Hello,

We supply building toys to a large retail chain, which goes through our range with us every year. For the next review we need a motorised car that children build from magnetic tiles. It drives by remote control and flips back on to its tail and forward on to its nose. Plan for 40,000 kits a year.

The square tiles must join edge to edge with those that our customers already own: 65 mm along the edge, 5 mm thick, with a magnet at the middle of each edge. Any edge must attract any other, whichever way round.

The car must steer on the spot, stand steadily on its wheels in both positions, and change from one to the other by driving alone. On a level hard floor it should do at least 0.5 m/s, and a charge should last 20 minutes of play. It works from our 38 kHz infrared handset, runs on 3.7 V, and charges from our micro USB lead.

Built and standing on its nose, cables included, it must stay within 220 mm long, 180 mm wide and 150 mm high, and weigh no more than 400 g.

Children build it without tools and should be able to change its stance and make other things from the same pieces. A joint must keep the angle that the child chose while the car drives. Taking a joint apart or a wheel off should need a pull of no more than 25 N.

It is used indoors, dropped often, and picked up by whatever sticks out. EN 71-1 and EN 62115 apply. What worries the chain most is a magnet that comes loose, so please show us how you prevent that.

Kind regards

---

**What lifts the nose**

The flip is the hard part. A car tips back when its forward acceleration, times the height of its mass centre, outweighs gravity times the distance from that centre to the rear tyres' contact. It then has to come to rest on a second set of wheels, with its mass centre between them. So the layout is a question of where the weight sits. The other loads are a child's pull of up to 25 N on a joint, and drops.

**Three pairs of wheels on a chain of arms**

Each side has a long arm with the body on its middle eye. A short arm at the front carries a plain 45 mm wheel. Another at the rear climbs from the 60 mm tyred wheel to a motor unit and a second 45 mm wheel, which is in the air until the car tips. Long-arm eyes at 40 mm spacing and 51 mm short arms set at 60 degrees to them put the front wheels 114 mm ahead of the tyres. The rear wheels reach the floor after a tip of 50 degrees.

I estimate the mass centre at 16 mm ahead of the tyre axis and 22 mm above it. Tipped by 50 degrees, it lies 22 x 0.76 - 16 x 0.65 = 6 mm behind the axis, so the car stays on its tail.

The obvious alternative is a motor straight on each tyred wheel. That moves two units of about 50 g forward by 38 mm and down by 33 mm. The mass centre goes to 27 mm ahead and 12 mm up, and after the same tip it is still 8 mm ahead. The car would fall back on its nose, so the motors stay high at the rear.

**Rims that drive the tyres**

Power must get from the high rear wheels to the tyres. Gears or a belt would have to be lined up by the child at each rebuild. Instead, the rims' flanges roll on the tyres. The radii add up to 52.5 mm over 51 mm between axes, so they overlap by 1.5 mm, and a little less where the tyre's edges are rounded.

The tyre is the spring of this drive: natural rubber, hollow, with bowed 1.6 mm sidewalls that give about 4 N/mm. Play and bending take up roughly 1 mm, which leaves about 1.9 N. At a friction of 0.8 the nip passes 1.5 N, or 0.034 N m at the rim, and then slips.

To lift the nose, the car must accelerate at 9.81 x 16/52 = 3.0 m/s². For 340 g that is 1.03 N, or 0.51 N a side and 0.012 N m at each rim. Journal drag adds about 0.004 N m.

**Motor units of 30 to 1**

A size 130 motor gives 2.85 mN m at 1 A and turns at 10,000 rpm free. Two stages of 10 to 40 teeth would give 16 to 1: about 0.037 N m, and nearly 1.5 m/s free, too quick to steer in a room. Three stages (12 to 30, 10 to 30, 10 to 40) give 30 to 1. At 73 per cent efficiency that is 0.06 N m against the 0.016 needed, and 333 rpm, or 0.79 m/s free.

The gears are acetal of module 0.5, with a nylon pinion on the motor. One polycarbonate housing holds the bores for the motor's nose, both gear pins and the inner end of the axle, so one moulding sets the centre distances at that end; the lid holds the outer ends of pins and axle. The 4 mm steel axle ends inside the arm in a 3 mm hexagon. There it turns a hollow stem on the wheel's hub cap, which reaches back through the stub. An axle that ran on to the hub cap's face would stand 29 mm out of an unplugged motor unit, where a child can fall on it. This one stands 5.8 mm out, no further than a peg, and a loose arm or wheel shows none. The stub is the wheel's bearing; axle and stem are there for the torque.

**One plug for arms, wheels and motors**

A smooth push fit would need 0.06/0.0056 = 11 N of friction to resist the drive, which at a friction of 0.55 is about 20 N of squeeze kept up for years, and it marks no angle. I use a split peg of 11.2 mm with six rigid keys in a socket of twelve scallops. That gives steps of 30 degrees, with 0.03 mm of play at 5 mm radius, or 0.34 degrees. Two sprung fingers only hold the peg in.

Their beads have sloped backs: 35 degrees on polycarbonate pegs, and 55 on the acetal wheel stubs, which slide more easily. With 45 degrees on the pegs, an arm joint would take an estimated 14 to 19 N, and the rear short arm, which sits on two, 28 to 38 N: more than the 25 N allowed. At a friction of 0.55 the pull is (0.70 + 0.55)/(1 - 0.55 x 0.70) = 2.03 times the fingers' squeeze at 35 degrees, and (1 + 0.55)/(1 - 0.55) = 3.44 times at 45, so the gentler slope brings it down to 0.59 of that. The same socket takes arms and wheels, so the pieces make other toys too.

**Tiles that never repel**

Fixed magnets would repel in half of the pairings. Each tile edge therefore has a 3.5 x 10 mm rod, magnetised across and free to turn. Behind ordinary 1.2 mm plastic walls, two rods would be 2.4 mm apart. Under caps of 0.15 mm stainless steel only 0.3 mm of metal lies between them.

A cap clicks behind a ridge on the ABS core, and its tails reach 1.7 mm under the shells. The shells are then welded round inner and outer edges, so the cap can come out only if its steel unbends or the tile breaks. The pull that this takes is still to be tested.

**Receiver, cell and cables**

The receiver clips through the front tile's 42 mm window. Its face has two power sockets, the switch and a small lens over the infrared module. The bridge limits each motor to 1 A, 1.2 A at worst, so the cell gives up to 2.4 A. A 500 mAh, 10 C cell can give 5 A, and a 3 A fuse comes first. Fuse, charger, micro USB socket and infrared module aren't in the model yet. The cell lies under its own guard, away from the board's pins.

A 3 mm cable arches to each motor and ends in a moulded relief, whose flange is trapped between housing and cover.

**Making 40,000 kits**

A kit has sixteen pegs, so 640,000 a year. At such numbers the plastic pieces are injection moulded, with draft and mostly thin walls. Rims and pegs need side slides. The caps are stamped from strip, the axles are cold headed, and the tyres are pressed round a core and peeled off it.

**Putting it together**

The motor goes in from the inboard end with its cable already soldered. The pinion is pressed on from the gear side while the shaft's rear can still be backed up, then the cover is screwed on. Pins, axle and gears follow from the other side, then the lid. The cell is plugged in while the receiver lies open. The child clips in the receiver and panels, lets the tiles snap together, and plugs in arms, motors, wheels and cables. Four screws give access to the cell, five to a motor unit.

**Check against the brief**

- Joins 65 x 5 mm tiles, any way round: met, with square tiles of that size and rods that turn.
- Size: met, at 198 x 160 x 133 mm with the cables, within 220 x 180 x 150.
- Mass: met, at an estimated 340 g of the 400 allowed.
- Speed: 0.79 m/s free. The level floor takes about a tenth of stall torque, so about 0.7 m/s; to be tested.
- Running time: at an average of 0.4 A a motor, about three times what the level floor takes and so with room for starts and turns, 0.5/0.8 h = 37 minutes; to be tested.
- Steering on the spot: each side has its own motor; to be tested on the floor.
- Stable in both positions: expected from the estimated masses, by 16 mm on the nose but only 6 mm on the tail; to be tested.
- Flip by driving: to be tested. From a standstill I expect it to need a well charged cell; out of a reversal it should be easier. Whether it passes its balance point before the motors reach top speed must be worked out.
- 3.7 V: met, by the one cell. Micro USB: not shown until its socket and charger are on the board.
- Handset: the circuit has a 38 kHz module; its work with the handset is to be tested.
- Angle kept, no tools: met by the keys. 0.06 N m at 5 mm is 12 N, or 2 N on each of six: about 0.4 MPa over some 5 mm², where polycarbonate shears at about 40.
- Pull: estimated at 14 x 0.59 = 8.3 N to 19 x 0.59 = 11.2 N for each arm joint and 11 N for wheels; to be tested. The rear short arm sits on two joints, and pulled off both at once it needs 17 to 22 N, within the 25 N. The weakest front arm comes off at 8.3 N, before its wheel at 11 N, unless the child holds the arm; to be tested. The panels' hooks hold about 3.4 times what a peg does, 28 to 38 N: missed, so they need gentler barbs. The receiver's barbs are still to be calculated.
- Picked up by whatever sticks out: not shown; how pegs, magnets and cables bear the car's 3.3 N, prying included, needs a sum.
- EN 71-1 and EN 62115, magnets and drops included: to be tested.

Weak spots that stay open: the receiver's lowest corner is only 3 mm over the floor. The buyer must say whether the car has to run on carpet; the receiver would then have to sit higher. On the tail, the rear rims turn against the tyres and scrub with about an eighth of the weight; the loss of speed is yet to be calculated. The nip's force may scatter from 1.25 to 2.6 N, at worst passing 0.0225 N m against the 0.016 needed. 
An unplugged motor unit still shows 5.8 mm of axle with a blunt end. Whether EN 71-1 lets that end pass has to be tested; if not, the axle must end at the lid's face and the stem reach further back.

design.py (build123d, millimetres) builds the pieces and their assembly, and ends with product, the parts list, where each made piece names the folder of its shop programs. Its other words: bodies: what moves as one, the first standing still; joins: how the copies of a body hold; joints: a tree, each at 0 in the pose drawn; couples: gears, screws, belts and cables; rolls: how it runs on the floor; rocks: how it rocks; cables: drawn only; order: each copy with the way it comes from, and how far; show: about six seconds of the product at work; along: threaded on before the wire is fixed; yearly: how many are made in a year; spec: the ratings, loads, sizes and flows of such a product; drives: what moves each axis. Part 1 of 2:

FILE: design.py
"""Magnetic-tile tipping car: four tiles, six plug-together arms, six wheels, two gear motors and an infrared receiver.

Each motor turns an orange rim, whose flanges roll on the tyre below it and drive it.
"""
import functools
import math

from build123d import *


DRAFT = 0.6
WALL = 1.5
PLAY = 0.1
LEAD = 0.3
SHUT_OFF = 3  # the lean of notches and slots where the mould's halves shut on each other
COVE, RIB_COVE = 0.8, 0.5  # inside corners of the cases, half a wall, and the roots of ribs
DIRECTOR_HEIGHT, DIRECTOR_BASE = 0.35, 0.5  # the ridge that is moulded on one face of each ultrasonic weld, and melts into the other

# Tiles: two welded shells round a core, with a rod magnet under a steel cap at the middle of each edge
TILE_EDGE, TILE_THICK, TILE_FRAME, TILE_CORNER = 65, 5, 11.5, 5.5
RHOMBUS_ANGLE = 60
WINDOW_CORNER, WINDOW_ROUND, TILE_WALL = 1, 2.4, 1.2
TILE_POST_D, TILE_HOLE_D, GATE_FLAT = 2.4, 3, 0.5
CORE_PLAY, CORE_SIDE_PLAY = 0.05, 0.15  # over the core, and beside it, where the lengths of two mouldings scatter
NOSE = TILE_THICK / 2
CAP_LENGTH, CAP_SHEET, CAP_BACK = 13, 0.15, 2.7
CAP_TAIL, CAP_TAIL_GAP, CAP_BEND = 4.5, 2.2, 0.25
CAP_ROOM = 0.3  # between a cap's step and the ridge that it clicks behind
MAGNET_D, MAGNET_LENGTH = 3.5, 10
MAGNET_OUT = NOSE - CAP_SHEET - MAGNET_D / 2 - 0.01
SQUARE_HALF = TILE_EDGE / 2 - NOSE
SQUARE_WINDOW = TILE_EDGE / 2 - TILE_FRAME
SIDE_STEP, SIDE_DROP = 3, 4  # from a square's cap to the rhombus cap that it touches
BLUNT_GAP = NOSE / math.cos(math.radians(RHOMBUS_ANGLE / 2))
SQUARE_PLANE = (2 * SQUARE_HALF + BLUNT_GAP + TILE_THICK) * math.sin(math.radians(RHOMBUS_ANGLE)) / 2
RHOMBUS_HALF = SQUARE_PLANE - SIDE_DROP
RHOMBUS_WINDOW = RHOMBUS_HALF + NOSE - TILE_FRAME

# Connector: a split peg. Six keys lie in six of a socket's twelve scallops and hold the angle; two fingers snap behind its lip
EYE_R, EYE_THICK = 8.3, 7
PEG_R, PEG_BORE_R, PEG_LENGTH = 5.6, 4.4, 5.8
FINGER_WIDTH, FINGER_SLOT = 3.6, 1.1
FINGER_ROOT, BEAD_R, BEAD_LAND = 2.7, 6.1, 0.4
PEG_BEAD_BACK, STUB_BEAD_BACK = 35, 55  # the slopes that let go at a child's pull; a PC peg grips in a PC socket, where an acetal stub slides
SCALLOPS, SCALLOP_R, SCALLOP_AT, MOUTH_R, MOUTH_AT, MOUTH_DRAFT = 12, 1.25, 5, 2.4, 4.45, 14
KEY_LENGTH, KEY_PLAY, RAMP, RAMP_HALF = 5.4, 0.03, 30, 1.7  # keys and lands end in ridges that slope so far from the axis, so a peg turns itself into line
INDEX = 360 / SCALLOPS
SCALLOP_TURNS = tuple(k * INDEX for k in range(SCALLOPS))
KEY_TURNS = tuple(side + k * INDEX for side in (0, 180) for k in (-1, 0, 1))
LIP_R, LIP = PEG_R + PLAY, 3.2
CUP_R, CUP_BORE_R, CUP_FLOOR = 7.3, 6.25, 1.1
CUP_HEIGHT = EYE_THICK - LIP
LUG_WIDTH, LUG_HEIGHT, LUG_DRAFT = 2.2, 1.2, 10  # two lugs in each seat clock the peg for welding

# Arms
LONG_HALF, LONG_TIP_R, LONG_HEEL_R = 40, 6.5, 12
LONG_RIBS = ((-LONG_HALF, 21), (LONG_HALF, 22.5))  # curved cross ribs: centre, radius
SHORT_ARM, SHORT_WIDTH, SHORT_SLOT, SHORT_SLOT_WIDTH = 51, 14, 13.5, 6.4  # at this length a rim's flanges press 1.5 into a tyre
ARM_THICK, ARM_WEB, ARM_FLANGE, ARM_LEDGE = 6, 1.8, 1.4, 1.5

# Side panel, from the outer face of its tile
PANEL_HALF, PANEL_TOP_HALF, PANEL_EDGE, PANEL_TOP, PANEL_BOSS, PANEL_RIB = 23.5, 17, 1, 6.1, 7.9, 1.4
PANEL_SKIRT, HOOK_WIDTH, HOOK_THICK, HOOK_LEAD, BARB, BARB_ANGLE = 3, 12, 1.2, 2.6, 0.8, 40  # the four hooks hold about 3.4 times what a peg does
SLOT_IN, SLOT_OUT, HOOK_SLIT = 0.25, 1.55, 1.2  # the slot over a barb, from the skirt's face, and the slits beside it

# Wheels, from the middle of the web
RIM_D, RIM_WIDTH, RIM_WALL, WEB = 45, 19, 1.3, 1.4
RIM_SEAT_R, RIM_WELL_R, RIM_WELL_HALF = 20.5, 17.6, 1.6
RIM_HOLES, RIM_HOLE_D, RIM_HOLE_AT = 8, 6, 11.2
TYRE_D, TYRE_WIDTH, TYRE_RIM_WIDTH = 60, 20, 17
TYRE_CROWN, TYRE_SHOULDER, TYRE_SIDE, TYRE_FOOT = 3.5, 2, 1.6, 3  # in 50 Shore A the bowed sidewalls are the drive's spring, about 4 N a millimetre
TREAD_NOTCHES, NOTCH_WIDTH, NOTCH_LENGTH, NOTCH_DEPTH = 28, 2.4, 8, 1
TYRE_LIP_R, TYRE_SEAT_R, TYRE_HOLE_D, TYRE_HOLE_AT = 23.2, 22, 7.6, 13
TYRE_STRETCH, TYRE_HEEL_R, TYRE_GROOVE = 0.5, TYRE_LIP_R + PLAY, TYRE_RIM_WIDTH / 2 - 1.25  # where its feet sit round the rim's lips
TYRE_BOW_R = 25.6
WEB_OUT = 12.4  # from the face of the arm
STUB_FLANGE_R, STUB_FLANGE = 7.3, 1.4
STUB_FINGER_ROOT, STUB_SHOULDER, JOURNAL_ROOT = 4.4, 5.6, 6.8
JOURNAL_R, JOURNAL_BORE_R, JOURNAL_BEAD_R, JOURNAL_TIP, JOURNAL_FINGER = 4.6, 3.25, 5.1, 2.2, 2.4
HUB_R, HUB_END = 5.9, 2
HUB_CAP_R, HUB_NOSE_R, HUB_BOSS_R, HUB_STEM_R = 7.1, 5, 2.9, 2.6  # round the stem, the journal's fingers have room to spring in
COUPLER_R, COUPLER_END, COUPLER_WAIST_R = 7.8, 8, 4.8

# Motor unit: x across, y up from the drive axis, z out from the middle of the car
CASE_HALF, CASE_TOP, CASE_BOTTOM, CASE_STEP, CASE_CHAMFER, CASE_WALL = 14, 36.5, -14.5, 11, 4, 1.6
CASE_IN, CASE_LEG, CASE_SEAM, LID_TOP, LID_CHAMFER, CASE_ROUND = 0.2, 22, 46, 50, 2, 3
FLUTES, FLUTE_PITCH, FLUTE_WIDTH, FLUTE_DEPTH, FLUTE_FIRST = 12, 3.5, 1.2, 0.4, 4
RELIEF_AT, RELIEF_R, RELIEF_COLLAR, RELIEF_NECK_R, RELIEF_HEIGHT = 11, 3.8, 1.2, 2.6, 11.5
RELIEF_TOP_R, RELIEF_SLOTS, RELIEF_SLOT, RELIEF_WEB = 2.9, (4, 6.5, 9), 1.1, 4.2
ANCHOR_WIDTH, ANCHOR_LENGTH, ANCHOR_THICK = 11, 6, 2.5  # the relief's flange inside the case
COVER_SEAM = RELIEF_AT  # it lies in a flute and parts the relief's collar
COVER_SCREWS, COVER_SCREW_SEAT = ((-10, 15), (10, 15)), COVER_SEAM - 3
CABLE_D = 3
MOTOR_AT, MOTOR_FACE, MOTOR_RIBS = 26.5, 38, 7
CAN_D, CAN_FLATS, CAN_LENGTH, SHAFT_D, SHAFT_LENGTH, CAN_ROUND = 20, 15, 25, 2, 9.5, 0.8  # size 130 motor
NOSE_D, NOSE_LENGTH, TAIL_D, TAIL_LENGTH, MOTOR_PLAY = 6, 1.6, 10, 2, 0.02  # its two bearing bosses, and the play round them
MODULE, SHIFT, ADDENDUM, BACKLASH = 0.5, 0.35, 0.95, 0.12
PINION_TEETH, WHEEL_TEETH, SMALL_TEETH, OUTPUT_TEETH = 12, 30, 10, 40  # 30 to 1
GEAR_FACE, GEAR_STEP, FIRST_GEAR_Z, FIRST_GEAR_X = 2.5, 3.2, 43.3, -4.3
SMALL_FACE, GEAR_HUB_R, GEAR_END_PLAY = 3.6, 1.8, 0.2
GATE_LUG, CLUSTER_GATE_AT, OUTPUT_GATE_AT = 1.6, 2.9, 4.2  # a lug on each hub takes the gate, clear of the thrust faces
PIN_D, PIN_LENGTH, PIN_TOP = 1.5, 16, 48.6
PIN_PLAY, BEARING_PLAY = 0.01, 0.04  # on the radius; with all of it taken up, the last mesh keeps a contact ratio of 1.2
OUTPUT_HUB_R, OUTPUT_FOOT, BUSH_LENGTH = 3.5, 25, 4.5
AXLE_D, AXLE_AF, AXLE_HEXAGON, AXLE_TIP_R = 4, 3, 5.5, 0.8
AXLE_JOURNAL, AXLE_COLLAR_D, AXLE_COLLAR, AXLE_SEAT_D, AXLE_SEAT = 5, 6, 1.2, 4.2, 10
LID_SCREWS = ((10.5, 19.8), (-10.5, 8), (9.3, -10.4))
SCREW_D, SCREW_LENGTH, SCREW_HEAD_D, SCREW_HEAD, PILOT_D, BOSS_R = 2, 10, 3.8, 1.7, 1.75, 2
LID_SCREW_SEAT = LID_TOP - 2

# Receiver: x across, y up its tile, z out from the middle of the tile
WINDOW_PLAY = 0.15
BLOCK, BLOCK_FACE, DISH_D, DISH_DEPTH = 2 * (SQUARE_WINDOW - WINDOW_PLAY), 7.2, 38, 2.5
BOX_WIDTH, BOX_LENGTH, BOX_CORNER, BOX_BACK, BOX_ROUND = 54, 59, 5, -23.5, 3.5
BOARD_TOP, BOARD_THICK, BOARD_WIDTH, BOARD_LENGTH, BOARD_CORNER = -9.5, 1.6, 50, 55, 3
BOX_SCREWS = tuple((i * 22.2, j * 24.7) for i in (-1, 1) for j in (-1, 1))
BOX_SCREW_SEAT = BOARD_TOP - 4.6
JACK_AT, JACK_HEIGHT, JACK_BUSH_D, SWITCH_AT, SWITCH_TRAVEL, LENS_AT, LENS_D = 7, 14.5, 6, -9.5, 2, 11, 3.6
JACK_SIZE, JACK_PITCH, SWITCH_LUG, LUG_HOLE_D = 9, 3.5, 4.1, 1.5  # a socket's body and three pins, and the lugs of the OS102011 switch
DRIVER_AT, DRIVER_SIZE, DRIVER_SPAN, DRIVER_PITCH = (-14, -16), (5, 4.4, 1.2), 6.4, 0.65  # HTSSOP-16
PLUG_LENGTH, BARREL_D, BARREL_BORE, BARREL_LENGTH = 31, 3.5, 1.35, 9.5
USB_WIDTH, USB_HEIGHT, USB_AT = 8.2, 3.2, 1.3  # the opening round a micro USB B socket, and its middle over the board
USB_GRIP_WIDTH, USB_GRIP_HEIGHT, USB_RECESS = 11.4, 8.2, 0.4  # a blind recess for the grip of its plug
CLIP_SPAN, CLIP_UNDER, CLIP_SLIT = 27, -1, 1  # the springy strips that carry the block's barbs
CELL_SIZE, CELL_AT, CELL_PAD, CELL_PLAY = (25.5, 38, 6.2), (-3, 0), 0.5, 0.5  # 602535 pouch cell with its protection board
CRADLE_RIB, GUARD_WALL, CELL_LEAD_D, CELL_LEAD_AT = 1.2, 1.1, 1.2, 9
CELL_SOCKET_AT, CELL_SOCKET_SIZE, CELL_SOCKET_MOUTH, CELL_PITCH = (19.5, 15), (7.4, 7, 6.1), 9.2, 2.5  # JST S2B-XH-A, from its pins

# Stack across the car
RHOMBUS_Y = SQUARE_HALF + SIDE_STEP
LONG_Y = RHOMBUS_Y + NOSE + PANEL_BOSS + PLAY
SHORT_Y = LONG_Y + EYE_THICK + PLAY
STUB_Y = SHORT_Y + EYE_THICK
SOCKET_TOP = SHORT_Y - PLAY
COUPLER_HALF = CASE_LEG - CUP_HEIGHT - PLAY


def sin(degrees):
    return math.sin(math.radians(degrees))


def cos(degrees):
    return math.cos(math.radians(degrees))


def meet(a, to_a, b, to_b):
    """The point at those distances from a and b, left of the line from a to b."""
    span = math.dist(a, b)
    along = (to_a**2 - to_b**2 + span**2) / (2 * span)
    off = math.sqrt(to_a**2 - along**2)
    ux, uy = (b[0] - a[0]) / span, (b[1] - a[1]) / span
    return (a[0] + along * ux - off * uy, a[1] + along * uy + off * ux)


def centres(*teeth):
    return MODULE * sum(teeth) / 2


FIRST_GEAR = (FIRST_GEAR_X, MOTOR_AT - math.sqrt(centres(PINION_TEETH, WHEEL_TEETH) ** 2 - FIRST_GEAR_X**2))
SECOND_GEAR = meet(FIRST_GEAR, centres(SMALL_TEETH, WHEEL_TEETH), (0, 0), centres(SMALL_TEETH, OUTPUT_TEETH))
SECOND_GEAR_Z = FIRST_GEAR_Z - GEAR_STEP
OUTPUT_Z = SECOND_GEAR_Z - GEAR_STEP
GEAR_PINS = ((FIRST_GEAR, FIRST_GEAR_Z), (SECOND_GEAR, SECOND_GEAR_Z))
BUSH_Z = SOCKET_TOP - EYE_THICK
BULKHEAD_TOP = FIRST_GEAR_Z - SMALL_FACE - GEAR_END_PLAY
CAN_BACK = MOTOR_FACE - CAN_LENGTH
AXLE_LENGTH = round(SOCKET_TOP + PEG_LENGTH - OUTPUT_FOOT, 1)  # it stands no further out of a loose motor unit than a peg
RATIO = WHEEL_TEETH / PINION_TEETH * WHEEL_TEETH / SMALL_TEETH * OUTPUT_TEETH / SMALL_TEETH


# ---------------------------------------------------------------- sketches and features that several pieces share

def rhombus(half, corner):
    """A rhombus whose edges lie half from its middle, with its blunt corners on X."""
    with BuildSketch() as outline:
        x, y = half / cos(RHOMBUS_ANGLE / 2), half / sin(RHOMBUS_ANGLE / 2)
        Polygon((x, 0), (0, y), (-x, 0), (0, -y), align=None)
        fillet(outline.vertices(), corner)
    return outline.sketch


def square(half, corner):
    return slab(2 * half, 2 * half, corner)


def slab(width, length, corner=0, at=(0, 0)):
    with BuildSketch() as outline:
        with Locations(at):
            RectangleRounded(width, length, corner) if corner else Rectangle(width, length)
    return outline.sketch


def discs(radius, *places):
    with BuildSketch() as outline:
        with Locations(*(places or [(0, 0)])):
            Circle(radius)
    return outline.sketch


def hexagon(across_flats):
    with BuildSketch() as outline:
        RegularPolygon(across_flats / 2, 6, major_radius=False)
    return outline.sketch


def profile(points, plane=Plane.XZ):
    """A closed outline through (u, v) or (u, v, corner radius)."""
    corners = []
    for before, here, after in zip(points[-1:] + points[:-1], points, points[1:] + points[:1]):
        at, radius = Vector(here[:2]), here[2] if len(here) == 3 else 0
        back, on = (Vector(before[:2]) - at).normalized(), (Vector(after[:2]) - at).normalized()
        half = back.get_angle(on) / 2
        reach = radius / math.tan(math.radians(half))
        corners.append((at + back * reach, at + (back + on).normalized() * (radius / sin(half) - radius), at + on * reach) if radius else (at,))
    edges = [Edge.make_three_point_arc(*corner) for corner in corners if len(corner) == 3]
    edges += [Edge.make_line(a[-1], b[0]) for a, b in zip(corners, corners[1:] + corners[:1])]
    return Sketch([plane * Face(Wire(edges))])


def raised(sketch, start, end, draft=DRAFT, mode=Mode.ADD):
    """Extrudes a sketch from one height to another; it narrows on the way by the draft."""
    if end > start or not draft:
        return extrude(sketch.moved(Location((0, 0, start))), amount=abs(end - start), dir=(0, 0, end - start), taper=draft, mode=mode)
    prism = extrude(sketch, amount=start - end, dir=(0, 0, 1), taper=draft, mode=Mode.PRIVATE)
    return mirror(prism, about=Plane.XY.offset(start / 2), mode=mode)


def pocket(sketch, mouth, floor):
    """A drafted room whose floor is rounded into its walls."""
    with BuildPart() as room:
        raised(sketch, mouth, floor)
        fillet(room.edges().group_by(Axis.Z)[-1 if floor > mouth else 0], COVE)
    return room.part


def turned(points, mode=Mode.ADD):
    return revolve(profile(points), Axis.Z, mode=mode)


def lead_in(radius, places, z, way):
    """Chamfers the mouths of holes that run that way from z."""
    raised(discs(radius + LEAD, *places), z, z + way * LEAD, 45, Mode.SUBTRACT)


def director(radius, z, way):
    """An energy director round a weld face at z."""
    return turned([(radius - DIRECTOR_BASE / 2, z), (radius + DIRECTOR_BASE / 2, z), (radius, z + way * DIRECTOR_HEIGHT)])


def gable(half, z, way):
    """A prism along +X across the ring of keys, 2 x half wide at z, whose flanks slope by RAMP to an edge."""
    section = profile([(-half, z), (half, z), (0, z + way * half / math.tan(math.radians(RAMP)))], Plane.YZ.offset(PEG_BORE_R))
    return extrude(section, CUP_R - PEG_BORE_R, dir=(1, 0, 0), mode=Mode.PRIVATE)


@functools.cache
def socket_room(depth, turns):
    """Scallops at those turns round a bore that hangs from z = 0. Their mouths are funnels, which meet in a ridge between neighbours."""
    with BuildPart() as scallop:
        raised(discs(MOUTH_R, (MOUTH_AT, 0)), 0, -LIP, MOUTH_DRAFT)
        add(gable(RAMP_HALF, 0, -1), mode=Mode.INTERSECT)
        raised(discs(SCALLOP_R, (SCALLOP_AT, 0)), 0, -depth)
    with BuildPart() as room:
        raised(discs(LIP_R), 0, -depth, 0)
        with Locations(*[Rot(0, 0, turn) for turn in turns]):
            add(scallop.part)
    return room.part


def cut_socket(x, top, depth=LIP, turns=SCALLOP_TURNS):
    add(Pos(x, 0, top) * socket_room(depth, turns), mode=Mode.SUBTRACT)


def lugs(inner, outer, x=0, play=0):
    """The two lugs that clock a peg at x, between those radii."""
    return Sketch() + [slab(outer - inner, LUG_WIDTH + 2 * play, at=(x + side * (inner + outer) / 2, 0)) for side in (-1, 1)]


def fingers(radius, width, catch, tip, root, bead, back_angle=90):
    """Frees two fingers from a tube, from root to tip, and gives each a bead with a long lead-in. Its back meets the edge of the bore at catch."""
    way = 1 if tip > root else -1
    back = lambda r: catch + way * (r - radius - PLAY) * cos(back_angle) / sin(back_angle)
    ring = turned([(radius - 0.5, back(radius - 0.5)), (bead, back(bead)), (bead, back(bead) + way * BEAD_LAND), (radius - 0.2, tip), (radius - 0.5, tip)], Mode.PRIVATE)
    add(ring & raised(slab(width, 4 * radius), root, tip + way, 0, Mode.PRIVATE))
    for side in (-1, 1):
        raised(slab(FINGER_SLOT, 4 * radius, at=(side * (width + FINGER_SLOT) / 2, 0)), root, tip + way, 0, Mode.SUBTRACT)


def peg_features(catch, root, back_angle):
    """Keys, slots and beads on a peg that hangs from z = 0. The pointed keys reach on into the cup behind the socket, and steady the peg there."""
    point = SCALLOP_R / math.tan(math.radians(RAMP)) - KEY_LENGTH
    blank = raised(discs(SCALLOP_R - KEY_PLAY, (SCALLOP_AT, 0)), 0, -KEY_LENGTH, mode=Mode.PRIVATE)
    chisel = raised(slab(4 * CUP_R, 2 * SCALLOP_R), 0, point, 0, Mode.PRIVATE) + gable(SCALLOP_R, point, -1)
    key = (blank & chisel) - raised(discs(PEG_R - 0.5), 0, -PEG_LENGTH, 0, Mode.PRIVATE)
    add([Rot(0, 0, turn) * key for turn in KEY_TURNS])
    fingers(PEG_R, FINGER_WIDTH, -catch - 0.02, -PEG_LENGTH, root, BEAD_R, back_angle)


PEG_TUBE = [(PEG_BORE_R + 0.05, -PEG_LENGTH), (PEG_R - 0.3, -PEG_LENGTH), (PEG_R - 0.05, 0.8 - PEG_LENGTH), (PEG_R, 0)]


def gear(teeth, shift):
    """Involute spur teeth of 20 degrees, the first on +X."""
    pitch = MODULE * teeth / 2
    base, root, tip = pitch * cos(20), pitch - MODULE * (1.25 - shift), pitch + MODULE * (ADDENDUM + shift)
    involute = lambda r: math.sqrt((r / base) ** 2 - 1) - math.acos(base / r)
    half = lambda r: (MODULE * (math.pi / 2 + 2 * shift * math.tan(math.radians(20))) - BACKLASH / 2) / (2 * pitch) + involute(pitch) - involute(max(r, base))
    low = max(base, root)
    edges = []
    for k in range(teeth):
        at = lambda r, side, n=k: (r * math.cos(2 * math.pi * n / teeth + side * half(r)), r * math.sin(2 * math.pi * n / teeth + side * half(r)))
        for side in (-1, 1):
            edges.append(Edge.make_three_point_arc(at(low, side), at((low + tip) / 2, side), at(tip, side)))
            if low > root:
                edges.append(Edge.make_line(at(root, side), at(low, side)))
        edges += [Edge.make_line(at(tip, -1), at(tip, 1)), Edge.make_line(at(root, 1), at(root, -1, k + 1))]
    return Sketch([Face(Wire(edges))])


# ---------------------------------------------------------------- tiles

def square_edges(half=SQUARE_HALF):
    """The middle of each edge: X points out, Y runs along it."""
    return [Rot(0, 0, 90 * k) * Pos(half, 0) for k in range(4)]


def rhombus_edges(half=RHOMBUS_HALF):
    x, y = half / cos(RHOMBUS_ANGLE / 2) / 2, half / sin(RHOMBUS_ANGLE / 2) / 2
    return [Pos(i * x, j * y) * Rot(0, 0, j * (90 - i * (90 - RHOMBUS_ANGLE / 2))) for i, j in ((1, 1), (-1, 1), (-1, -1), (1, -1))]


POST_IN = TILE_FRAME / 2 - NOSE
CORE_TURN = 45  # a square core is moulded on its diagonal
SQUARE_POSTS = [(i * (SQUARE_HALF - POST_IN), j * (SQUARE_HALF - POST_IN)) for i in (-1, 1) for j in (-1, 1)]
RHOMBUS_POSTS = [(i * (RHOMBUS_HALF - POST_IN) / cos(RHOMBUS_ANGLE / 2), 0) for i in (-1, 1)] + [(0, j * (RHOMBUS_HALF - POST_IN - 1) / sin(RHOMBUS_ANGLE / 2)) for j in (-1, 1)]


def tile_frame(shape, half, inset, more=0):
    """Half of a tile's frame above z = 0, with rounded edges, inset from the outside, and by so much more at its sides."""
    side = inset + more
    with BuildPart() as frame:
        ring = shape(half + NOSE - side, TILE_CORNER - side) - shape(half + NOSE - TILE_FRAME + side, WINDOW_CORNER + side)
        extrude(ring, NOSE - inset, dir=(0, 0, 1))
        fillet(frame.faces().sort_by(Axis.Z)[-1].outer_wire().edges(), NOSE - inset - 0.05)
        fillet(frame.faces().sort_by(Axis.Z)[-1].inner_wires()[0].edges(), WINDOW_ROUND - inset)
    return frame.part


def tile_director(shape, half, edges):
    """Energy directors on both walls of a shell, round half of the tile; the other shell is turned over, and brings the other half."""
    with BuildPart() as ridges:
        for inset, corner in ((TILE_WALL / 2, TILE_CORNER - TILE_WALL / 2), (TILE_FRAME - TILE_WALL / 2, WINDOW_CORNER + TILE_WALL / 2)):
            band = [shape(half + NOSE - inset + side * DIRECTOR_BASE / 2, corner + side * DIRECTOR_BASE / 2) for side in (1, -1)]
            raised(band[0] - band[1], 0, -DIRECTOR_HEIGHT, 30)
        split(bisect_by=Plane.ZX)
        with Locations(*edges):
            Box(2 * CAP_BACK, CAP_LENGTH + 2 * PLAY, TILE_THICK, mode=Mode.SUBTRACT)
    return ridges.part


def tile_shell(shape, half, edges, posts):
    with BuildPart() as shell:
        add(tile_frame(shape, half, 0))
        add(tile_frame(shape, half, TILE_WALL), mode=Mode.SUBTRACT)
        raised(discs(TILE_POST_D / 2, *posts), NOSE - TILE_WALL, 0, 1)
        with Locations(*[edge * Pos(-CAP_BACK - PLAY, 0) for edge in edges]):
            Box(2 * TILE_THICK, CAP_LENGTH + 2 * PLAY, 2 * TILE_THICK, align=(Align.MIN, Align.CENTER, Align.CENTER), mode=Mode.SUBTRACT)
        add(tile_director(shape, half, edges))
    return shell.part


def tile_core(shape, half, edges, posts, turn=0):
    """The shells' channel locates it, and their posts pass it freely. turn brings a corner on to X, where a flat takes the gate."""
    ridge = CAP_BACK - CAP_SHEET - CAP_ROOM
    with BuildPart() as saddle:  # two cheeks and a ridge, which the cap locks behind
        with BuildSketch(Plane.XZ):
            with Locations((MAGNET_OUT, 0)):
                Circle(MAGNET_D / 2)
                Rectangle(MAGNET_OUT + ridge, MAGNET_D, align=(Align.MAX, Align.CENTER))
        extrude(amount=CAP_LENGTH / 2, both=True)
    with BuildPart() as core:
        add(tile_frame(shape, half, TILE_WALL + CORE_PLAY, CORE_SIDE_PLAY - CORE_PLAY))
        mirror(about=Plane.XY)
        with Locations(*[edge * Pos(-CAP_TAIL - 0.2, 0, side * (CAP_TAIL_GAP / 2 + 1)) for edge in edges for side in (-1, 1)]):
            Box(CAP_TAIL + 0.2 - ridge, CAP_LENGTH + 2 * PLAY, 2, align=(Align.MIN, Align.CENTER, Align.CENTER), mode=Mode.SUBTRACT)
        with Locations(*edges):
            add(saddle.part)
        with Locations(*[edge * Pos(0.2 - MAGNET_D / 2, 0) for edge in edges]):
            Box(TILE_THICK, MAGNET_LENGTH + 0.4, TILE_THICK, align=(Align.MIN, Align.CENTER, Align.CENTER), mode=Mode.SUBTRACT)
        with Locations(*posts):
            Hole(TILE_HOLE_D / 2)
    with BuildPart() as gated:
        add(core.part, rotation=(0, 0, turn))
        split(bisect_by=Plane.YZ.offset(gated.part.bounding_box().max.X - GATE_FLAT), keep=Keep.BOTTOM)
    return gated.part


def make_square_shell():
    return tile_shell(square, SQUARE_HALF, square_edges(), SQUARE_POSTS)


def make_rhombus_shell():
    return tile_shell(rhombus, RHOMBUS_HALF, rhombus_edges(), RHOMBUS_POSTS)


def make_square_core():
    return tile_core(square, SQUARE_HALF, square_edges(), SQUARE_POSTS, CORE_TURN)


def make_rhombus_core():
    return tile_core(rhombus, RHOMBUS_HALF, rhombus_edges(), RHOMBUS_POSTS)


def make_magnet_cap():
    """A round-nosed clip; its legs step in behind the core's ridge and their tails lie under the shells."""
    leg, hook, tail = NOSE - CAP_SHEET / 2, CAP_SHEET / 2 - CAP_BACK, (CAP_TAIL_GAP + CAP_SHEET) / 2
    with BuildPart() as cap:
        with BuildSketch(Plane.XZ):
            with BuildLine():
                for side in (-1, 1):
                    FilletPolyline((0, side * leg), (hook, side * leg), (hook, side * tail), (-CAP_TAIL, side * tail), radius=CAP_BEND + CAP_SHEET / 2)
                ThreePointArc((0, -leg), (leg, 0), (0, leg))
            trace(line_width=CAP_SHEET)
        extrude(amount=CAP_LENGTH / 2, both=True)
    return cap.part


def make_magnet():
    with BuildPart() as magnet:
        Cylinder(MAGNET_D / 2, MAGNET_LENGTH, align=(Align.CENTER, Align.CENTER, Align.MIN))
        chamfer(magnet.edges().filter_by(GeomType.CIRCLE), 0.15)
    return magnet.part


def hook(root, catch, way, cove=0):
    """A barb on a wall that ends at x = 0. Its back bears on the rounded edge of a tile's window at z = catch; way: toward its lead-in; cove: the radius behind its root."""
    touch = WINDOW_PLAY + WINDOW_ROUND * (1 - cos(BARB_ANGLE))
    back = lambda x: (x, catch + way * (x - touch) / math.tan(math.radians(BARB_ANGLE)))
    x, z = back(WINDOW_PLAY + BARB)
    knee = back(touch - WINDOW_ROUND * math.tan(math.radians(BARB_ANGLE / 4)) * sin(BARB_ANGLE))  # from here to its root it follows the edge at half that slope
    foot = (-0.1, knee[1] - way * (knee[0] + 0.1) / math.tan(math.radians(BARB_ANGLE / 2)))
    inner = -HOOK_THICK - 0.3
    heel = [(inner, root, cove), (inner - 2 * cove, root), (inner, root - way * cove)] if cove else [(inner, root)]
    with BuildPart() as barb:
        extrude(profile([*heel, (-SLOT_IN, root), foot, knee, (x, z), (x, z + way * 0.25),
                         (-0.15, catch + way * HOOK_LEAD), (-HOOK_THICK - 0.05, catch + way * HOOK_LEAD)]), HOOK_WIDTH / 2, both=True)
    return barb.part


BARB_CATCH = NOSE - WINDOW_ROUND + WINDOW_ROUND * sin(BARB_ANGLE) + 0.03  # from the middle of the tile
PANEL_SKIRT_HALF = RHOMBUS_WINDOW - WINDOW_PLAY
PANEL_ROOF = PANEL_BOSS - LIP


def panel_room():
    with BuildPart() as room:
        loft([rhombus(PANEL_HALF - 1.5, 1), Pos(0, 0, PANEL_ROOF) * rhombus(PANEL_TOP_HALF - 0.3, 1)])
    return room.part


def hook_slot():
    """The slot over a barb; it narrows from the panel's face down to the barb's crest."""
    with BuildPart() as slot:
        raised(slab(2 * SLOT_OUT, HOOK_WIDTH), PANEL_TOP, -NOSE - BARB_CATCH - 0.4, SHUT_OFF)
        split(bisect_by=Plane.YZ.offset(-SLOT_IN))
    return slot.part


def hook_slits():
    """They free a hook from the skirt, and taper it in line with its slot."""
    tip = -TILE_THICK - HOOK_LEAD
    flank = lambda z: HOOK_WIDTH / 2 - (PANEL_TOP - z) * math.tan(math.radians(SHUT_OFF))
    skirt = flank(PANEL_SKIRT) + HOOK_SLIT
    with BuildPart() as slits:
        extrude(profile([(flank(tip), tip), (skirt + 2 * PLAY, tip), (skirt, PANEL_SKIRT), (flank(PANEL_SKIRT), PANEL_SKIRT)], Plane.YZ), 2, both=True)
        mirror(about=Plane.XZ)
    return slits.part


def make_panel():
    """A low pyramid that covers a rhombus, clips into its window and carries a socket."""
    with BuildSketch() as corner_ribs:
        with Locations((0, -PANEL_RIB), (0, PANEL_RIB)):
            Rectangle(4 * PANEL_HALF, PANEL_RIB)
        Rectangle(PANEL_RIB, 4 * PANEL_HALF)
        add(rhombus(PANEL_HALF - 1, 1), mode=Mode.INTERSECT)
        add(rhombus(PANEL_SKIRT_HALF - 0.5, 1), mode=Mode.SUBTRACT)
    barb, slot, slits = hook(PANEL_ROOF, -NOSE - BARB_CATCH, -1, COVE), hook_slot(), hook_slits()
    with BuildPart() as panel:
        raised(rhombus(PANEL_HALF, 1.5), 0, PANEL_EDGE, 0)
        loft([Pos(0, 0, PANEL_EDGE) * rhombus(PANEL_HALF, 1.5), Pos(0, 0, PANEL_TOP) * rhombus(PANEL_TOP_HALF, 1.5)])
        add(panel_room() - raised(corner_ribs.sketch, PANEL_ROOF, 0, mode=Mode.PRIVATE), mode=Mode.SUBTRACT)
        skirt = raised(rhombus(PANEL_SKIRT_HALF + 0.05, 1.4), PANEL_ROOF + 0.3, -PANEL_SKIRT, mode=Mode.PRIVATE)
        add(skirt - pocket(rhombus(PANEL_SKIRT_HALF - 1.15, 1), -PANEL_SKIRT, PANEL_ROOF))
        with Locations(*rhombus_edges(PANEL_SKIRT_HALF)):
            add(slot, mode=Mode.SUBTRACT)
            add(barb)
            add(slits, mode=Mode.SUBTRACT)
        raised(discs(EYE_R), PANEL_TOP, PANEL_BOSS, 2)
        cut_socket(0, PANEL_BOSS)
    return panel.part


# ---------------------------------------------------------------- arms and connectors

def tapered_bar(x0, r0, x1, r1):
    lean = math.degrees(math.asin((r1 - r0) / (x1 - x0)))
    a, b = (x0 - r0 * sin(lean), r0 * cos(lean)), (x1 - r1 * sin(lean), r1 * cos(lean))
    with BuildSketch() as outline:
        with BuildLine():
            Line(b, a)
            ThreePointArc(a, (x0 - r0, 0), (a[0], -a[1]))
            Line((a[0], -a[1]), (b[0], -b[1]))
            ThreePointArc((b[0], -b[1]), (x1 + r1, 0), b)
        make_face()
    return outline.sketch


def bays(bar, inset, rounds, ribs, corner):
    """What is left of a bar between its flanges, eyes and curved ribs."""
    (x0, r0, x1, r1), more = bar, inset - ARM_FLANGE
    with BuildSketch() as outline:
        add(tapered_bar(x0, r0 - inset, x1, r1 - inset))
        for x, radius in rounds:
            add(discs(radius + more, (x, 0)), mode=Mode.SUBTRACT)
        for x, radius in ribs:
            add((discs(radius + inset - ARM_FLANGE / 2, (x, 0)) - discs(radius - inset + ARM_FLANGE / 2, (x, 0))), mode=Mode.SUBTRACT)
        fillet(outline.vertices(), corner)
    return outline.sketch


def arm_eyes(eyes):
    seat = CUP_HEIGHT - EYE_THICK / 2
    for x in eyes:
        cut_socket(x, EYE_THICK / 2)
        raised(discs(CUP_R + 0.05, (x, 0)), -EYE_THICK / 2, seat, mode=Mode.SUBTRACT)
        raised(lugs(CUP_BORE_R + PLAY, CUP_R + 0.5, x), seat, seat - LUG_HEIGHT, LUG_DRAFT)


LONG_EYES = (-LONG_HALF, 0, LONG_HALF)
SHORT_EYES = (0, SHORT_ARM)


def make_long_arm():
    bar = (-LONG_HALF, LONG_TIP_R, LONG_HALF, LONG_HEEL_R)
    rounds = ((-LONG_HALF, EYE_R), (0, EYE_R), (LONG_HALF, LONG_HEEL_R))
    with BuildPart() as arm:
        raised(tapered_bar(*bar), 0, ARM_THICK / 2, 1)
        fillet(arm.edges().group_by(Axis.Z)[-1], 0.5)
        raised(bays(bar, ARM_FLANGE, rounds, LONG_RIBS, 0.6), ARM_THICK / 2, ARM_WEB / 2, 2, Mode.SUBTRACT)
        raised(bays(bar, ARM_FLANGE + ARM_LEDGE, rounds, LONG_RIBS, 0.8), ARM_WEB / 2, 0, 0, Mode.SUBTRACT)
        raised(discs(LONG_HEEL_R - ARM_FLANGE, (LONG_HALF, 0)), ARM_THICK / 2, ARM_WEB / 2, 2, Mode.SUBTRACT)
        raised(discs(EYE_R + 0.05, *[(x, 0) for x in LONG_EYES]), 0, EYE_THICK / 2)
        mirror(about=Plane.XY)
        arm_eyes(LONG_EYES)
    return arm.part


def make_short_arm():
    bar = (0, SHORT_WIDTH / 2, SHORT_ARM, SHORT_WIDTH / 2)
    with BuildSketch() as slots:
        with Locations(*[(SHORT_ARM / 2 + side * (SHORT_SLOT + 2.4) / 2, 0) for side in (-1, 1)]):
            SlotOverall(SHORT_SLOT, SHORT_SLOT_WIDTH)
    with BuildPart() as arm:
        raised(tapered_bar(*bar), 0, ARM_THICK / 2, 1)
        fillet(arm.edges().group_by(Axis.Z)[-1], 0.5)
        raised(bays(bar, ARM_FLANGE, [(x, EYE_R) for x in SHORT_EYES], (), 0.6), ARM_THICK / 2, ARM_WEB / 2, 2, Mode.SUBTRACT)
        raised(slots.sketch, ARM_WEB / 2, 0, 0, Mode.SUBTRACT)
        raised(discs(EYE_R + 0.05, *[(x, 0) for x in SHORT_EYES]), 0, EYE_THICK / 2)
        mirror(about=Plane.XY)
        arm_eyes(SHORT_EYES)
    return arm.part


CUP = [(CUP_R + 0.02, 0), (CUP_R - 0.02, CUP_HEIGHT), (CUP_BORE_R + 0.03, CUP_HEIGHT), (CUP_BORE_R, CUP_FLOOR)]


def make_peg():
    """The cup goes into an eye from behind, is clocked by two notches and is welded at its rim only, so the fingers stay free; it leaves room for the beads of the next peg."""
    with BuildPart() as peg:
        turned([*PEG_TUBE, *CUP, (PEG_BORE_R - 0.03, CUP_FLOOR)])
        peg_features(LIP + PLAY, FINGER_ROOT, PEG_BEAD_BACK)
        director((CUP_BORE_R + CUP_R) / 2, CUP_HEIGHT, 1)
        raised(lugs(PEG_R, EYE_R, play=0.02 + DIRECTOR_HEIGHT * math.tan(math.radians(LUG_DRAFT))), CUP_HEIGHT + DIRECTOR_HEIGHT, CUP_HEIGHT - LUG_HEIGHT - PLAY, LUG_DRAFT, Mode.SUBTRACT)
    return peg.part


def make_coupler():
    """A socket at each end; the beads of the pegs snap into side windows. It has a scallop for each key and no more, so a peg goes in only where it latches."""
    neck, floor = COUPLER_HALF - COUPLER_END, COUPLER_HALF - PEG_LENGTH - 0.2
    with BuildPart() as coupler:
        turned([(COUPLER_WAIST_R - WALL, 0), (COUPLER_WAIST_R, 0), (COUPLER_WAIST_R, neck - 0.1, 1), (COUPLER_R, neck, 0.6), (COUPLER_R, COUPLER_HALF, 0.4),
                (LIP_R + 0.4, COUPLER_HALF), (LIP_R + 0.03, COUPLER_HALF - 0.4), (LIP_R - 0.03, floor), (COUPLER_WAIST_R - WALL + 0.12, floor)])
        cut_socket(0, COUPLER_HALF, COUPLER_HALF - floor, KEY_TURNS)
        raised(slab(FINGER_WIDTH + 0.6, 4 * COUPLER_R), COUPLER_HALF - LIP, floor, 0, Mode.SUBTRACT)
        mirror(about=Plane.XY)
    return coupler.part


# ---------------------------------------------------------------- wheels

HUB_START = STUB_SHOULDER + 2 * PLAY - WEB_OUT
HUB_BORE_R = JOURNAL_R + PLAY


def rim_section(barrel):
    """Hub, web and barrel; barrel runs from the web's outboard face to the middle of the tread side."""
    other = [(p[0], -p[1], *p[2:]) for p in reversed(barrel[:-1])]
    return [(HUB_BORE_R, HUB_END), (HUB_R, HUB_END), (HUB_R, WEB / 2), *barrel, *other, (HUB_R + 0.3, -WEB / 2, 0.5), (HUB_R + 0.23, HUB_START),
            (HUB_BORE_R + 0.5, HUB_START), (HUB_BORE_R + 0.06, HUB_START + 0.5), (HUB_BORE_R, -WEB / 2)]


def make_bare_rim():
    edge, well, seat = RIM_WIDTH / 2, RIM_WELL_R - RIM_WALL, RIM_SEAT_R - RIM_WALL
    barrel = [(well, WEB / 2, 0.5), (well + 0.1, RIM_WELL_HALF + 0.8, 1.2), (seat - 0.1, RIM_WELL_HALF + 2.6, 0.8), (seat + 0.1, edge, 0.6), (RIM_D / 2, edge, 0.5), (RIM_D / 2, edge - RIM_WALL, 0.5),
              (RIM_SEAT_R + 0.1, edge - RIM_WALL - 0.2, 0.5), (RIM_SEAT_R - 0.1, RIM_WELL_HALF + 1.8, 1.5), (RIM_WELL_R + 0.05, RIM_WELL_HALF, 0.6), (RIM_WELL_R, 0)]
    with BuildPart() as rim:
        turned(rim_section(barrel))
        with PolarLocations(RIM_HOLE_AT, RIM_HOLES):
            Hole(RIM_HOLE_D / 2)
    return rim.part


def make_tyre_rim():
    edge, seat = TYRE_RIM_WIDTH / 2, TYRE_SEAT_R - RIM_WALL
    barrel = [(seat - 1.4, WEB / 2, 0.5), (seat - 1.3, 3.4, 1), (seat - 0.1, 4.6, 0.6), (seat, edge, 0.5), (TYRE_LIP_R, edge, 0.4), (TYRE_LIP_R, edge - 1.1, 0.3),
              (TYRE_SEAT_R, edge - 1.2), (TYRE_SEAT_R, 4, 1), (TYRE_SEAT_R - 1.3, 2.7, 0.6), (TYRE_SEAT_R - 1.35, 0)]
    with BuildPart() as spoke:
        extrude(profile([(HUB_CAP_R + 0.3, 0), (TYRE_HOLE_AT + 4.5, 0), (TYRE_HOLE_AT + 4.5, WEB / 2 + 0.4), (HUB_CAP_R + 0.3, WEB / 2 + 2.2)]), 0.55, both=True)
    with BuildPart() as rim:
        turned(rim_section(barrel))
        with PolarLocations(TYRE_HOLE_AT, RIM_HOLES):
            Hole(TYRE_HOLE_D / 2)
        with PolarLocations(0, RIM_HOLES, start_angle=180 / RIM_HOLES):
            add(spoke.part)
    return rim.part


def make_tyre():
    """A hollow casing with a thick crown, whose two feet are stretched over the rim's lips; the notches of the two shoulders are staggered.

    Its sidewalls bow out and give under a rim's flanges: after the play of the stubs and the bending of the arm, they press with about 2 N.
    """
    r, edge, lip, seat = TYRE_D / 2, TYRE_WIDTH / 2, TYRE_RIM_WIDTH / 2, TYRE_SEAT_R - TYRE_STRETCH
    heel, groove, bow = TYRE_HEEL_R, TYRE_GROOVE, TYRE_BOW_R
    side = [(r, edge - 0.4, 2), (bow, edge + 0.2, 3), (heel, lip), (heel, groove), (seat, groove), (seat, groove - TYRE_FOOT), (heel + TYRE_SIDE, groove - TYRE_FOOT, 0.5),
            (heel + TYRE_SIDE, lip - TYRE_SIDE / 2, 0.4), (bow + 0.3, edge + 0.15 - TYRE_SIDE, 2), (r - TYRE_SHOULDER, edge - 0.15 - TYRE_SIDE, 0.8),
            (r - TYRE_SHOULDER, groove, 0.5), (r - TYRE_CROWN, groove - 1.5, 1)]
    with BuildPart() as notch:
        with BuildSketch(Plane.YZ.offset(r - NOTCH_DEPTH)):
            with Locations((0, edge)):
                SlotOverall(2 * NOTCH_LENGTH, NOTCH_WIDTH, rotation=90)
        extrude(amount=2 * NOTCH_DEPTH)
    with BuildPart() as tyre:
        turned([*side, *[(p[0], -p[1], *p[2:]) for p in reversed(side)]])
        with PolarLocations(0, TREAD_NOTCHES):
            add(notch.part, mode=Mode.SUBTRACT)
        with PolarLocations(0, TREAD_NOTCHES, start_angle=180 / TREAD_NOTCHES):
            add(notch.part, rotation=(180, 0, 0), mode=Mode.SUBTRACT)
    return tyre.part


STUB_TIP = WEB_OUT + HUB_END + 2 * PLAY + JOURNAL_TIP
STUB_BORE = [(JOURNAL_BORE_R, STUB_TIP), (JOURNAL_BORE_R - 0.13, STUB_FINGER_ROOT), (PEG_BORE_R - 0.06, STUB_FINGER_ROOT)]


def make_stub():
    """A peg at one end, the wheel's journal at the other. Hollow, so that the hub cap's stem passes through."""
    tip, shoulder_r = STUB_TIP, HUB_R + 0.2
    with BuildPart() as stub:
        turned([*PEG_TUBE, (STUB_FLANGE_R, 0, 0.3), (STUB_FLANGE_R, STUB_FLANGE - 0.1, 0.3), (PEG_R, STUB_FLANGE), (PEG_R, STUB_FINGER_ROOT + 0.1), (shoulder_r, STUB_SHOULDER - 0.7), (shoulder_r, STUB_SHOULDER),
                (JOURNAL_R, STUB_SHOULDER), (JOURNAL_R, tip - 0.8), (JOURNAL_R - 0.2, tip), *STUB_BORE])
        peg_features(LIP, STUB_FINGER_ROOT - 0.1, STUB_BEAD_BACK)
        fingers(JOURNAL_R, JOURNAL_FINGER, tip - JOURNAL_TIP, tip, JOURNAL_ROOT, JOURNAL_BEAD_R)
    return stub.part

def make_hub_cap():
    """Welded on the web, over the end of the stub. Its hollow stem reaches back to just inside the stub's peg, where its hexagon takes a motor's axle."""
    top, room, foot = RIM_WIDTH / 2, HUB_END + 2 * PLAY + JOURNAL_TIP + 0.3, -WEB_OUT - PEG_LENGTH
    with BuildPart() as cap:
        turned([(HUB_R + 0.07, WEB / 2), (HUB_CAP_R, WEB / 2), (HUB_CAP_R - 0.2, room + 1.1, 1), (HUB_NOSE_R, room + 1.1, 0.3), (HUB_NOSE_R - 0.1, top - 0.8, 0.7), (HUB_BOSS_R, top - 0.8), (HUB_BOSS_R, top, 0.3),
                (0, top), (0, foot + 0.3), (HUB_STEM_R - 0.15, foot + 0.3), (HUB_STEM_R, room + 0.3), (HUB_BOSS_R - 0.1, room + 0.3), (HUB_BOSS_R - 0.05, top - 2), (HUB_NOSE_R - 1.15, top - 2), (HUB_NOSE_R - 1.1, room), (HUB_R - 0.03, room, 0.4)])
        raised(hexagon(AXLE_AF + 0.14), foot, top + 0.1, mode=Mode.SUBTRACT)
        turned([(0, foot), (AXLE_AF / 2 + 0.6, foot + 0.29), (AXLE_AF / 2, foot + 0.9), (0, foot + 0.9)], Mode.SUBTRACT)
        director((HUB_R + HUB_CAP_R) / 2, WEB / 2, -1)
    return cap.part


# ---------------------------------------------------------------- motor unit

def case_outline(inset=0, block=False):
    """The unit's section; with block, only the part over the step."""
    x, top, low, cut = CASE_HALF - inset, CASE_TOP - inset, CASE_BOTTOM + inset, CASE_CHAMFER - 0.6 * inset
    upper = [(x, top - cut), (x - cut, top), (cut - x, top), (-x, top - cut)]
    lower = [(-x, CASE_STEP + inset), (x, CASE_STEP + inset)] if block else [(-x, low + cut), (cut - x, low), (x - cut, low), (x, low + cut)]
    return profile([(*corner, CASE_ROUND - inset) for corner in upper + lower], Plane.XY)


def case_body():
    """The L of the case: a block for the motor and a leg for the gears."""
    with BuildPart() as body:
        raised(case_outline(), CASE_SEAM, CASE_IN)
        chamfer(body.edges().group_by(Axis.Z)[0], 1.2)
        corner = [(CASE_STEP, CASE_LEG, 0.5), (CASE_STEP + CASE_LEG * sin(DRAFT) * 1.1, -1), (2 * CASE_BOTTOM, -1), (2 * CASE_BOTTOM, CASE_LEG)]
        extrude(profile(corner, Plane.YZ), 2 * CASE_HALF, both=True, mode=Mode.SUBTRACT)
    return body.part


def case_face(z):
    """How far the outside of the housing has come in at z."""
    return (CASE_SEAM - z) * math.tan(math.radians(DRAFT))


@functools.cache
def case_outside():
    """Housing and cover as one solid, with the flutes and the relief's collar."""
    collar = Plane((0, CASE_TOP - 1, RELIEF_AT), z_dir=(0, 1, 0))
    with BuildPart() as case:
        add(case_body())
        extrude(collar * discs(RELIEF_NECK_R + 1.5), 1 + RELIEF_COLLAR)
        extrude(collar.offset(-2) * discs(RELIEF_NECK_R), 6, mode=Mode.SUBTRACT)
        with BuildPart(mode=Mode.SUBTRACT):
            for z in (FLUTE_FIRST + k * FLUTE_PITCH for k in range(FLUTES)):
                low, high = (CASE_STEP + 2 if z < CASE_LEG + 1 else CASE_BOTTOM + CASE_CHAMFER + 1), CASE_TOP - CASE_CHAMFER - 1
                for side in (-1, 1):
                    floor = Plane((side * (CASE_HALF - case_face(z) - FLUTE_DEPTH), (low + high) / 2, z), x_dir=(0, 1, 0), z_dir=(side, 0, 0))
                    extrude(floor * slab(high - low, FLUTE_WIDTH, 0.5), 1)
    return case.part


MOTOR_ROOM_INSET = CASE_WALL + 0.25
SECOND_GEAR_ROOM_R = MODULE * (SMALL_TEETH / 2 + ADDENDUM + SHIFT) + 0.7
SECOND_GEAR_FLOOR = SECOND_GEAR_Z - SMALL_FACE - GEAR_END_PLAY
PIN_FLOOR = PIN_TOP - PIN_LENGTH - PLAY
COVER_PILOT_END = COVER_SCREW_SEAT + SCREW_LENGTH + 1


def block_room(inset, boss):
    """The section inside the motor's block, whose lower corners are filled round the cover's screws."""
    x, top, cut, corner = CASE_HALF - inset, CASE_TOP - inset, CASE_CHAMFER - 0.6 * inset, CASE_ROUND - inset
    boss_x, boss_y = COVER_SCREWS[1][0] - boss, COVER_SCREWS[1][1] + boss
    side = [(boss_x, CASE_STEP + inset, corner), (boss_x, boss_y, boss), (x, boss_y, corner), (x, top - cut, corner), (x - cut, top, corner)]
    return profile(side + [(-u, v, radius) for u, v, radius in reversed(side)], Plane.XY)


def motor_room():
    """Open to the cover. Ribs over and under the can's flats take its torque."""
    ribs_end, flat = MOTOR_FACE - MOTOR_RIBS, CAN_FLATS / 2 + MOTOR_PLAY
    with BuildPart() as room:
        add(pocket(block_room(MOTOR_ROOM_INSET, BOSS_R), COVER_SEAM, MOTOR_FACE))
        raised(discs(SECOND_GEAR_ROOM_R + WALL, SECOND_GEAR), MOTOR_FACE, SECOND_GEAR_FLOOR - WALL, mode=Mode.SUBTRACT)
        raised(discs(MOTOR_AT - flat - FIRST_GEAR[1], FIRST_GEAR, SECOND_GEAR), MOTOR_FACE, ribs_end, 1, Mode.SUBTRACT)
        raised(slab(1.4, 7, at=(SECOND_GEAR[0], MOTOR_AT - flat - 3.5)), MOTOR_FACE, ribs_end, 1, Mode.SUBTRACT)
        for side in (-1, 1):
            raised(slab(1.8, 2, at=(side * 5, MOTOR_AT + flat + 1)), MOTOR_FACE, ribs_end, 2, Mode.SUBTRACT)
    return room.part


def gear_room():
    """Open to the lid. It ends at the leg's floor and, over the motor, at the bulkhead."""
    floor = CASE_LEG + CASE_WALL
    with BuildSketch() as leg:
        add(case_outline(CASE_WALL))
        split(bisect_by=Plane.ZX.offset(CASE_STEP + case_face(CASE_LEG)), keep=Keep.BOTTOM)
        fillet(leg.vertices().group_by(Axis.Y)[-1], CASE_ROUND - CASE_WALL)
    with BuildPart() as room:
        add([pocket(case_outline(CASE_WALL), CASE_SEAM, BULKHEAD_TOP), pocket(leg.sketch, CASE_SEAM, floor)])
        raised(discs(GEAR_HUB_R + 0.3, SECOND_GEAR), floor, SECOND_GEAR_FLOOR, mode=Mode.SUBTRACT)
        raised(discs(SECOND_GEAR_ROOM_R, SECOND_GEAR), BULKHEAD_TOP, SECOND_GEAR_FLOOR)
        raised(discs(AXLE_D / 2 + CASE_WALL), floor, OUTPUT_FOOT + AXLE_JOURNAL - GEAR_END_PLAY, mode=Mode.SUBTRACT)
        for x, y in LID_SCREWS:
            raised(discs(BOSS_R + case_face(floor), (x, y)), floor, CASE_SEAM, mode=Mode.SUBTRACT)
            raised(slab(4, 2 * BOSS_R - 1 + 2 * case_face(floor), at=(x + math.copysign(2, x), y)), floor, CASE_SEAM, mode=Mode.SUBTRACT)
        raised(slab(3, 4, at=(LID_SCREWS[2][0], LID_SCREWS[2][1] - 2)), floor, CASE_SEAM, mode=Mode.SUBTRACT)
        raised(discs(1.25, *COVER_SCREWS), BULKHEAD_TOP, COVER_PILOT_END + WALL)  # they core the corner blocks
    return room.part


def make_motor_housing():
    """A bulkhead parts the motor from the gears. The bores for the motor's nose, both pins and the axle are all in this piece, which so sets every centre distance."""
    with BuildPart() as housing:
        add(case_outside())
        split(bisect_by=Plane.XY.offset(COVER_SEAM))
        add([motor_room(), gear_room()], mode=Mode.SUBTRACT)
        raised(discs(CUP_BORE_R - 0.03) - discs(CUP_BORE_R - 1.2), CASE_LEG, CASE_LEG - CUP_HEIGHT + FINGER_ROOT, 0)  # spigot for the peg's cup
        raised(lugs(PEG_R, CUP_R), CASE_LEG, CASE_LEG - LUG_HEIGHT + PLAY, LUG_DRAFT)
        for radius, place, mouth, end in (
                (NOSE_D / 2 + MOTOR_PLAY, (0, MOTOR_AT), MOTOR_FACE, BULKHEAD_TOP),
                (PIN_D / 2 + PIN_PLAY, FIRST_GEAR, BULKHEAD_TOP, PIN_FLOOR),
                (PIN_D / 2 + PIN_PLAY, SECOND_GEAR, SECOND_GEAR_FLOOR, PIN_FLOOR),
                (AXLE_D / 2 + BEARING_PLAY, (0, 0), OUTPUT_FOOT + AXLE_JOURNAL - GEAR_END_PLAY, OUTPUT_FOOT - 0.5)):
            raised(discs(radius, place), mouth, end, 0, Mode.SUBTRACT)
            lead_in(radius, [place], mouth, math.copysign(1, end - mouth))
        raised(discs(PILOT_D / 2, *LID_SCREWS), CASE_SEAM, LID_SCREW_SEAT - SCREW_LENGTH - 1, mode=Mode.SUBTRACT)
        raised(discs(PILOT_D / 2, *COVER_SCREWS), COVER_SEAM, COVER_PILOT_END, mode=Mode.SUBTRACT)
        raised(discs(1.15, *LID_SCREWS[1:]), CASE_LEG - 1, LID_SCREW_SEAT - SCREW_LENGTH - 2.5, mode=Mode.SUBTRACT)  # the long bosses are cored from outside
    return housing.part


def cover_room():
    return pocket(block_room(CASE_WALL + case_face(COVER_SEAM), SCREW_HEAD_D / 2 + WALL - PLAY), COVER_SEAM, CASE_IN + CASE_WALL)


def make_motor_cover():
    """Closes the block's inboard end over the soldered motor, and traps the relief's flange in the seam.

    Two saddles hold the motor by its rear boss and keep its nose in the bulkhead; the ribs reach into the housing and locate the cover.
    """
    floor, top, rib, saddle = CASE_IN + CASE_WALL, CAN_BACK - 0.05, 1.3, 7
    lean = (top - floor) * math.tan(math.radians(DRAFT))
    with BuildSketch() as ribs:
        add(discs(TAIL_D / 2 + rib, (0, MOTOR_AT)) & slab(2 * CASE_HALF, saddle, at=(0, MOTOR_AT)))
        add(slab(2 * CASE_HALF, rib, at=(0, MOTOR_AT)))
        fillet(ribs.vertices().filter_by(lambda corner: abs(corner.Y - MOTOR_AT) < rib and abs(corner.X) < TAIL_D), COVE)
        for side in (-1, 1):
            add(slab(rib, 6, at=(side * (ANCHOR_WIDTH + rib) / 2, CASE_TOP - 2)))
            add(slab(rib, 8, at=(side * 3.5, CASE_STEP)))
        add(discs(TAIL_D / 2 + MOTOR_PLAY - lean + 0.02, (0, MOTOR_AT)), mode=Mode.SUBTRACT)
        add(case_outline(MOTOR_ROOM_INSET + 0.05 - lean, True), mode=Mode.INTERSECT)
        fillet(ribs.vertices().filter_by(lambda corner: math.isclose(abs(corner.Y - MOTOR_AT), saddle / 2)), 0.25)
    with BuildPart() as ribbing:  # the ribs on a layer of the floor, with their roots rounded
        raised(case_outline(CASE_WALL / 2, True), floor - PLAY, floor, 0)
        raised(ribs.sketch, floor, top)
        fillet([edge for root in ribbing.faces().filter_by(Axis.Z).group_by(Axis.Z)[1][0].inner_wires() for edge in root.edges()], RIB_COVE)
    with BuildPart() as cover:
        add(case_outside())
        split(bisect_by=Plane.XY.offset(COVER_SEAM), keep=Keep.BOTTOM)
        add(cover_room(), mode=Mode.SUBTRACT)
        add(ribbing.part)
        lead_in(TAIL_D / 2 + MOTOR_PLAY, [(0, MOTOR_AT)], top, -1)
        raised(discs(SCREW_HEAD_D / 2 + 0.25, *COVER_SCREWS), 0, COVER_SCREW_SEAT, mode=Mode.SUBTRACT)
        raised(discs(SCREW_D / 2 + PLAY, *COVER_SCREWS), COVER_SCREW_SEAT, COVER_SEAM, 0, Mode.SUBTRACT)
    return cover.part


def make_motor_lid():
    roof = LID_TOP - WALL
    with BuildPart() as room:
        raised(case_outline(CASE_WALL), CASE_SEAM, roof, 14)
    with BuildPart() as lid:
        raised(case_outline(), CASE_SEAM, LID_TOP - LID_CHAMFER, 0)
        raised(case_outline(), LID_TOP - LID_CHAMFER, LID_TOP, 45)
        add(room.part, mode=Mode.SUBTRACT)
        raised(discs(EYE_R), LID_TOP, SOCKET_TOP, 0)
        raised(discs(EYE_R + 0.2), roof, BUSH_Z)
        raised(discs(SCREW_HEAD_D / 2 + 1.2, *LID_SCREWS) & case_outline(1), roof + 0.2, CASE_SEAM, 0)
        for place, z in GEAR_PINS:
            raised(discs(GEAR_HUB_R + 0.05, place), roof, z + GEAR_FACE + GEAR_END_PLAY)
        for x, y in ((0, CASE_TOP - CASE_WALL - 0.75), (-3, CASE_BOTTOM + CASE_WALL + 0.75)):  # tongues that locate it
            raised(slab(12, 1.3, at=(x, y)), roof, CASE_SEAM - 1.5)
        for side in (-1, 1):
            raised(slab(1.3, 4, at=(side * (CASE_HALF - CASE_WALL - 0.75), MOTOR_AT + 3)), roof, CASE_SEAM - 1.5)
        cut_socket(0, SOCKET_TOP)
        raised(discs(CUP_R + 0.02), BUSH_Z, BUSH_Z + CUP_HEIGHT, mode=Mode.SUBTRACT)
        for place, z in GEAR_PINS:
            raised(discs(PIN_D / 2 + PIN_PLAY, place), z, PIN_TOP + PLAY, 0, Mode.SUBTRACT)
            lead_in(PIN_D / 2 + PIN_PLAY, [place], z + GEAR_FACE + GEAR_END_PLAY, 1)
        with Locations(*[(x, y, LID_TOP) for x, y in LID_SCREWS]):
            CounterBoreHole(SCREW_D / 2 + 0.1, SCREW_HEAD_D / 2 + 0.15, LID_TOP - LID_SCREW_SEAT)
    return lid.part


def make_axle_bush():
    """A cup that is pressed in behind the lid's socket; its sleeve carries the axle, inside the peg that is plugged in."""
    bore = AXLE_D / 2 + BEARING_PLAY
    with BuildPart() as bush:
        turned([(bore, LEAD), (bore + LEAD, 0), (CUP_R + 0.04, 0), (CUP_R, CUP_HEIGHT - 0.3), (CUP_R - 0.2, CUP_HEIGHT), *CUP[2:],
                (bore + 1.3, CUP_FLOOR, 0.4), (bore + 1.2, BUSH_LENGTH, 0.3), (bore, BUSH_LENGTH)])
    return bush.part
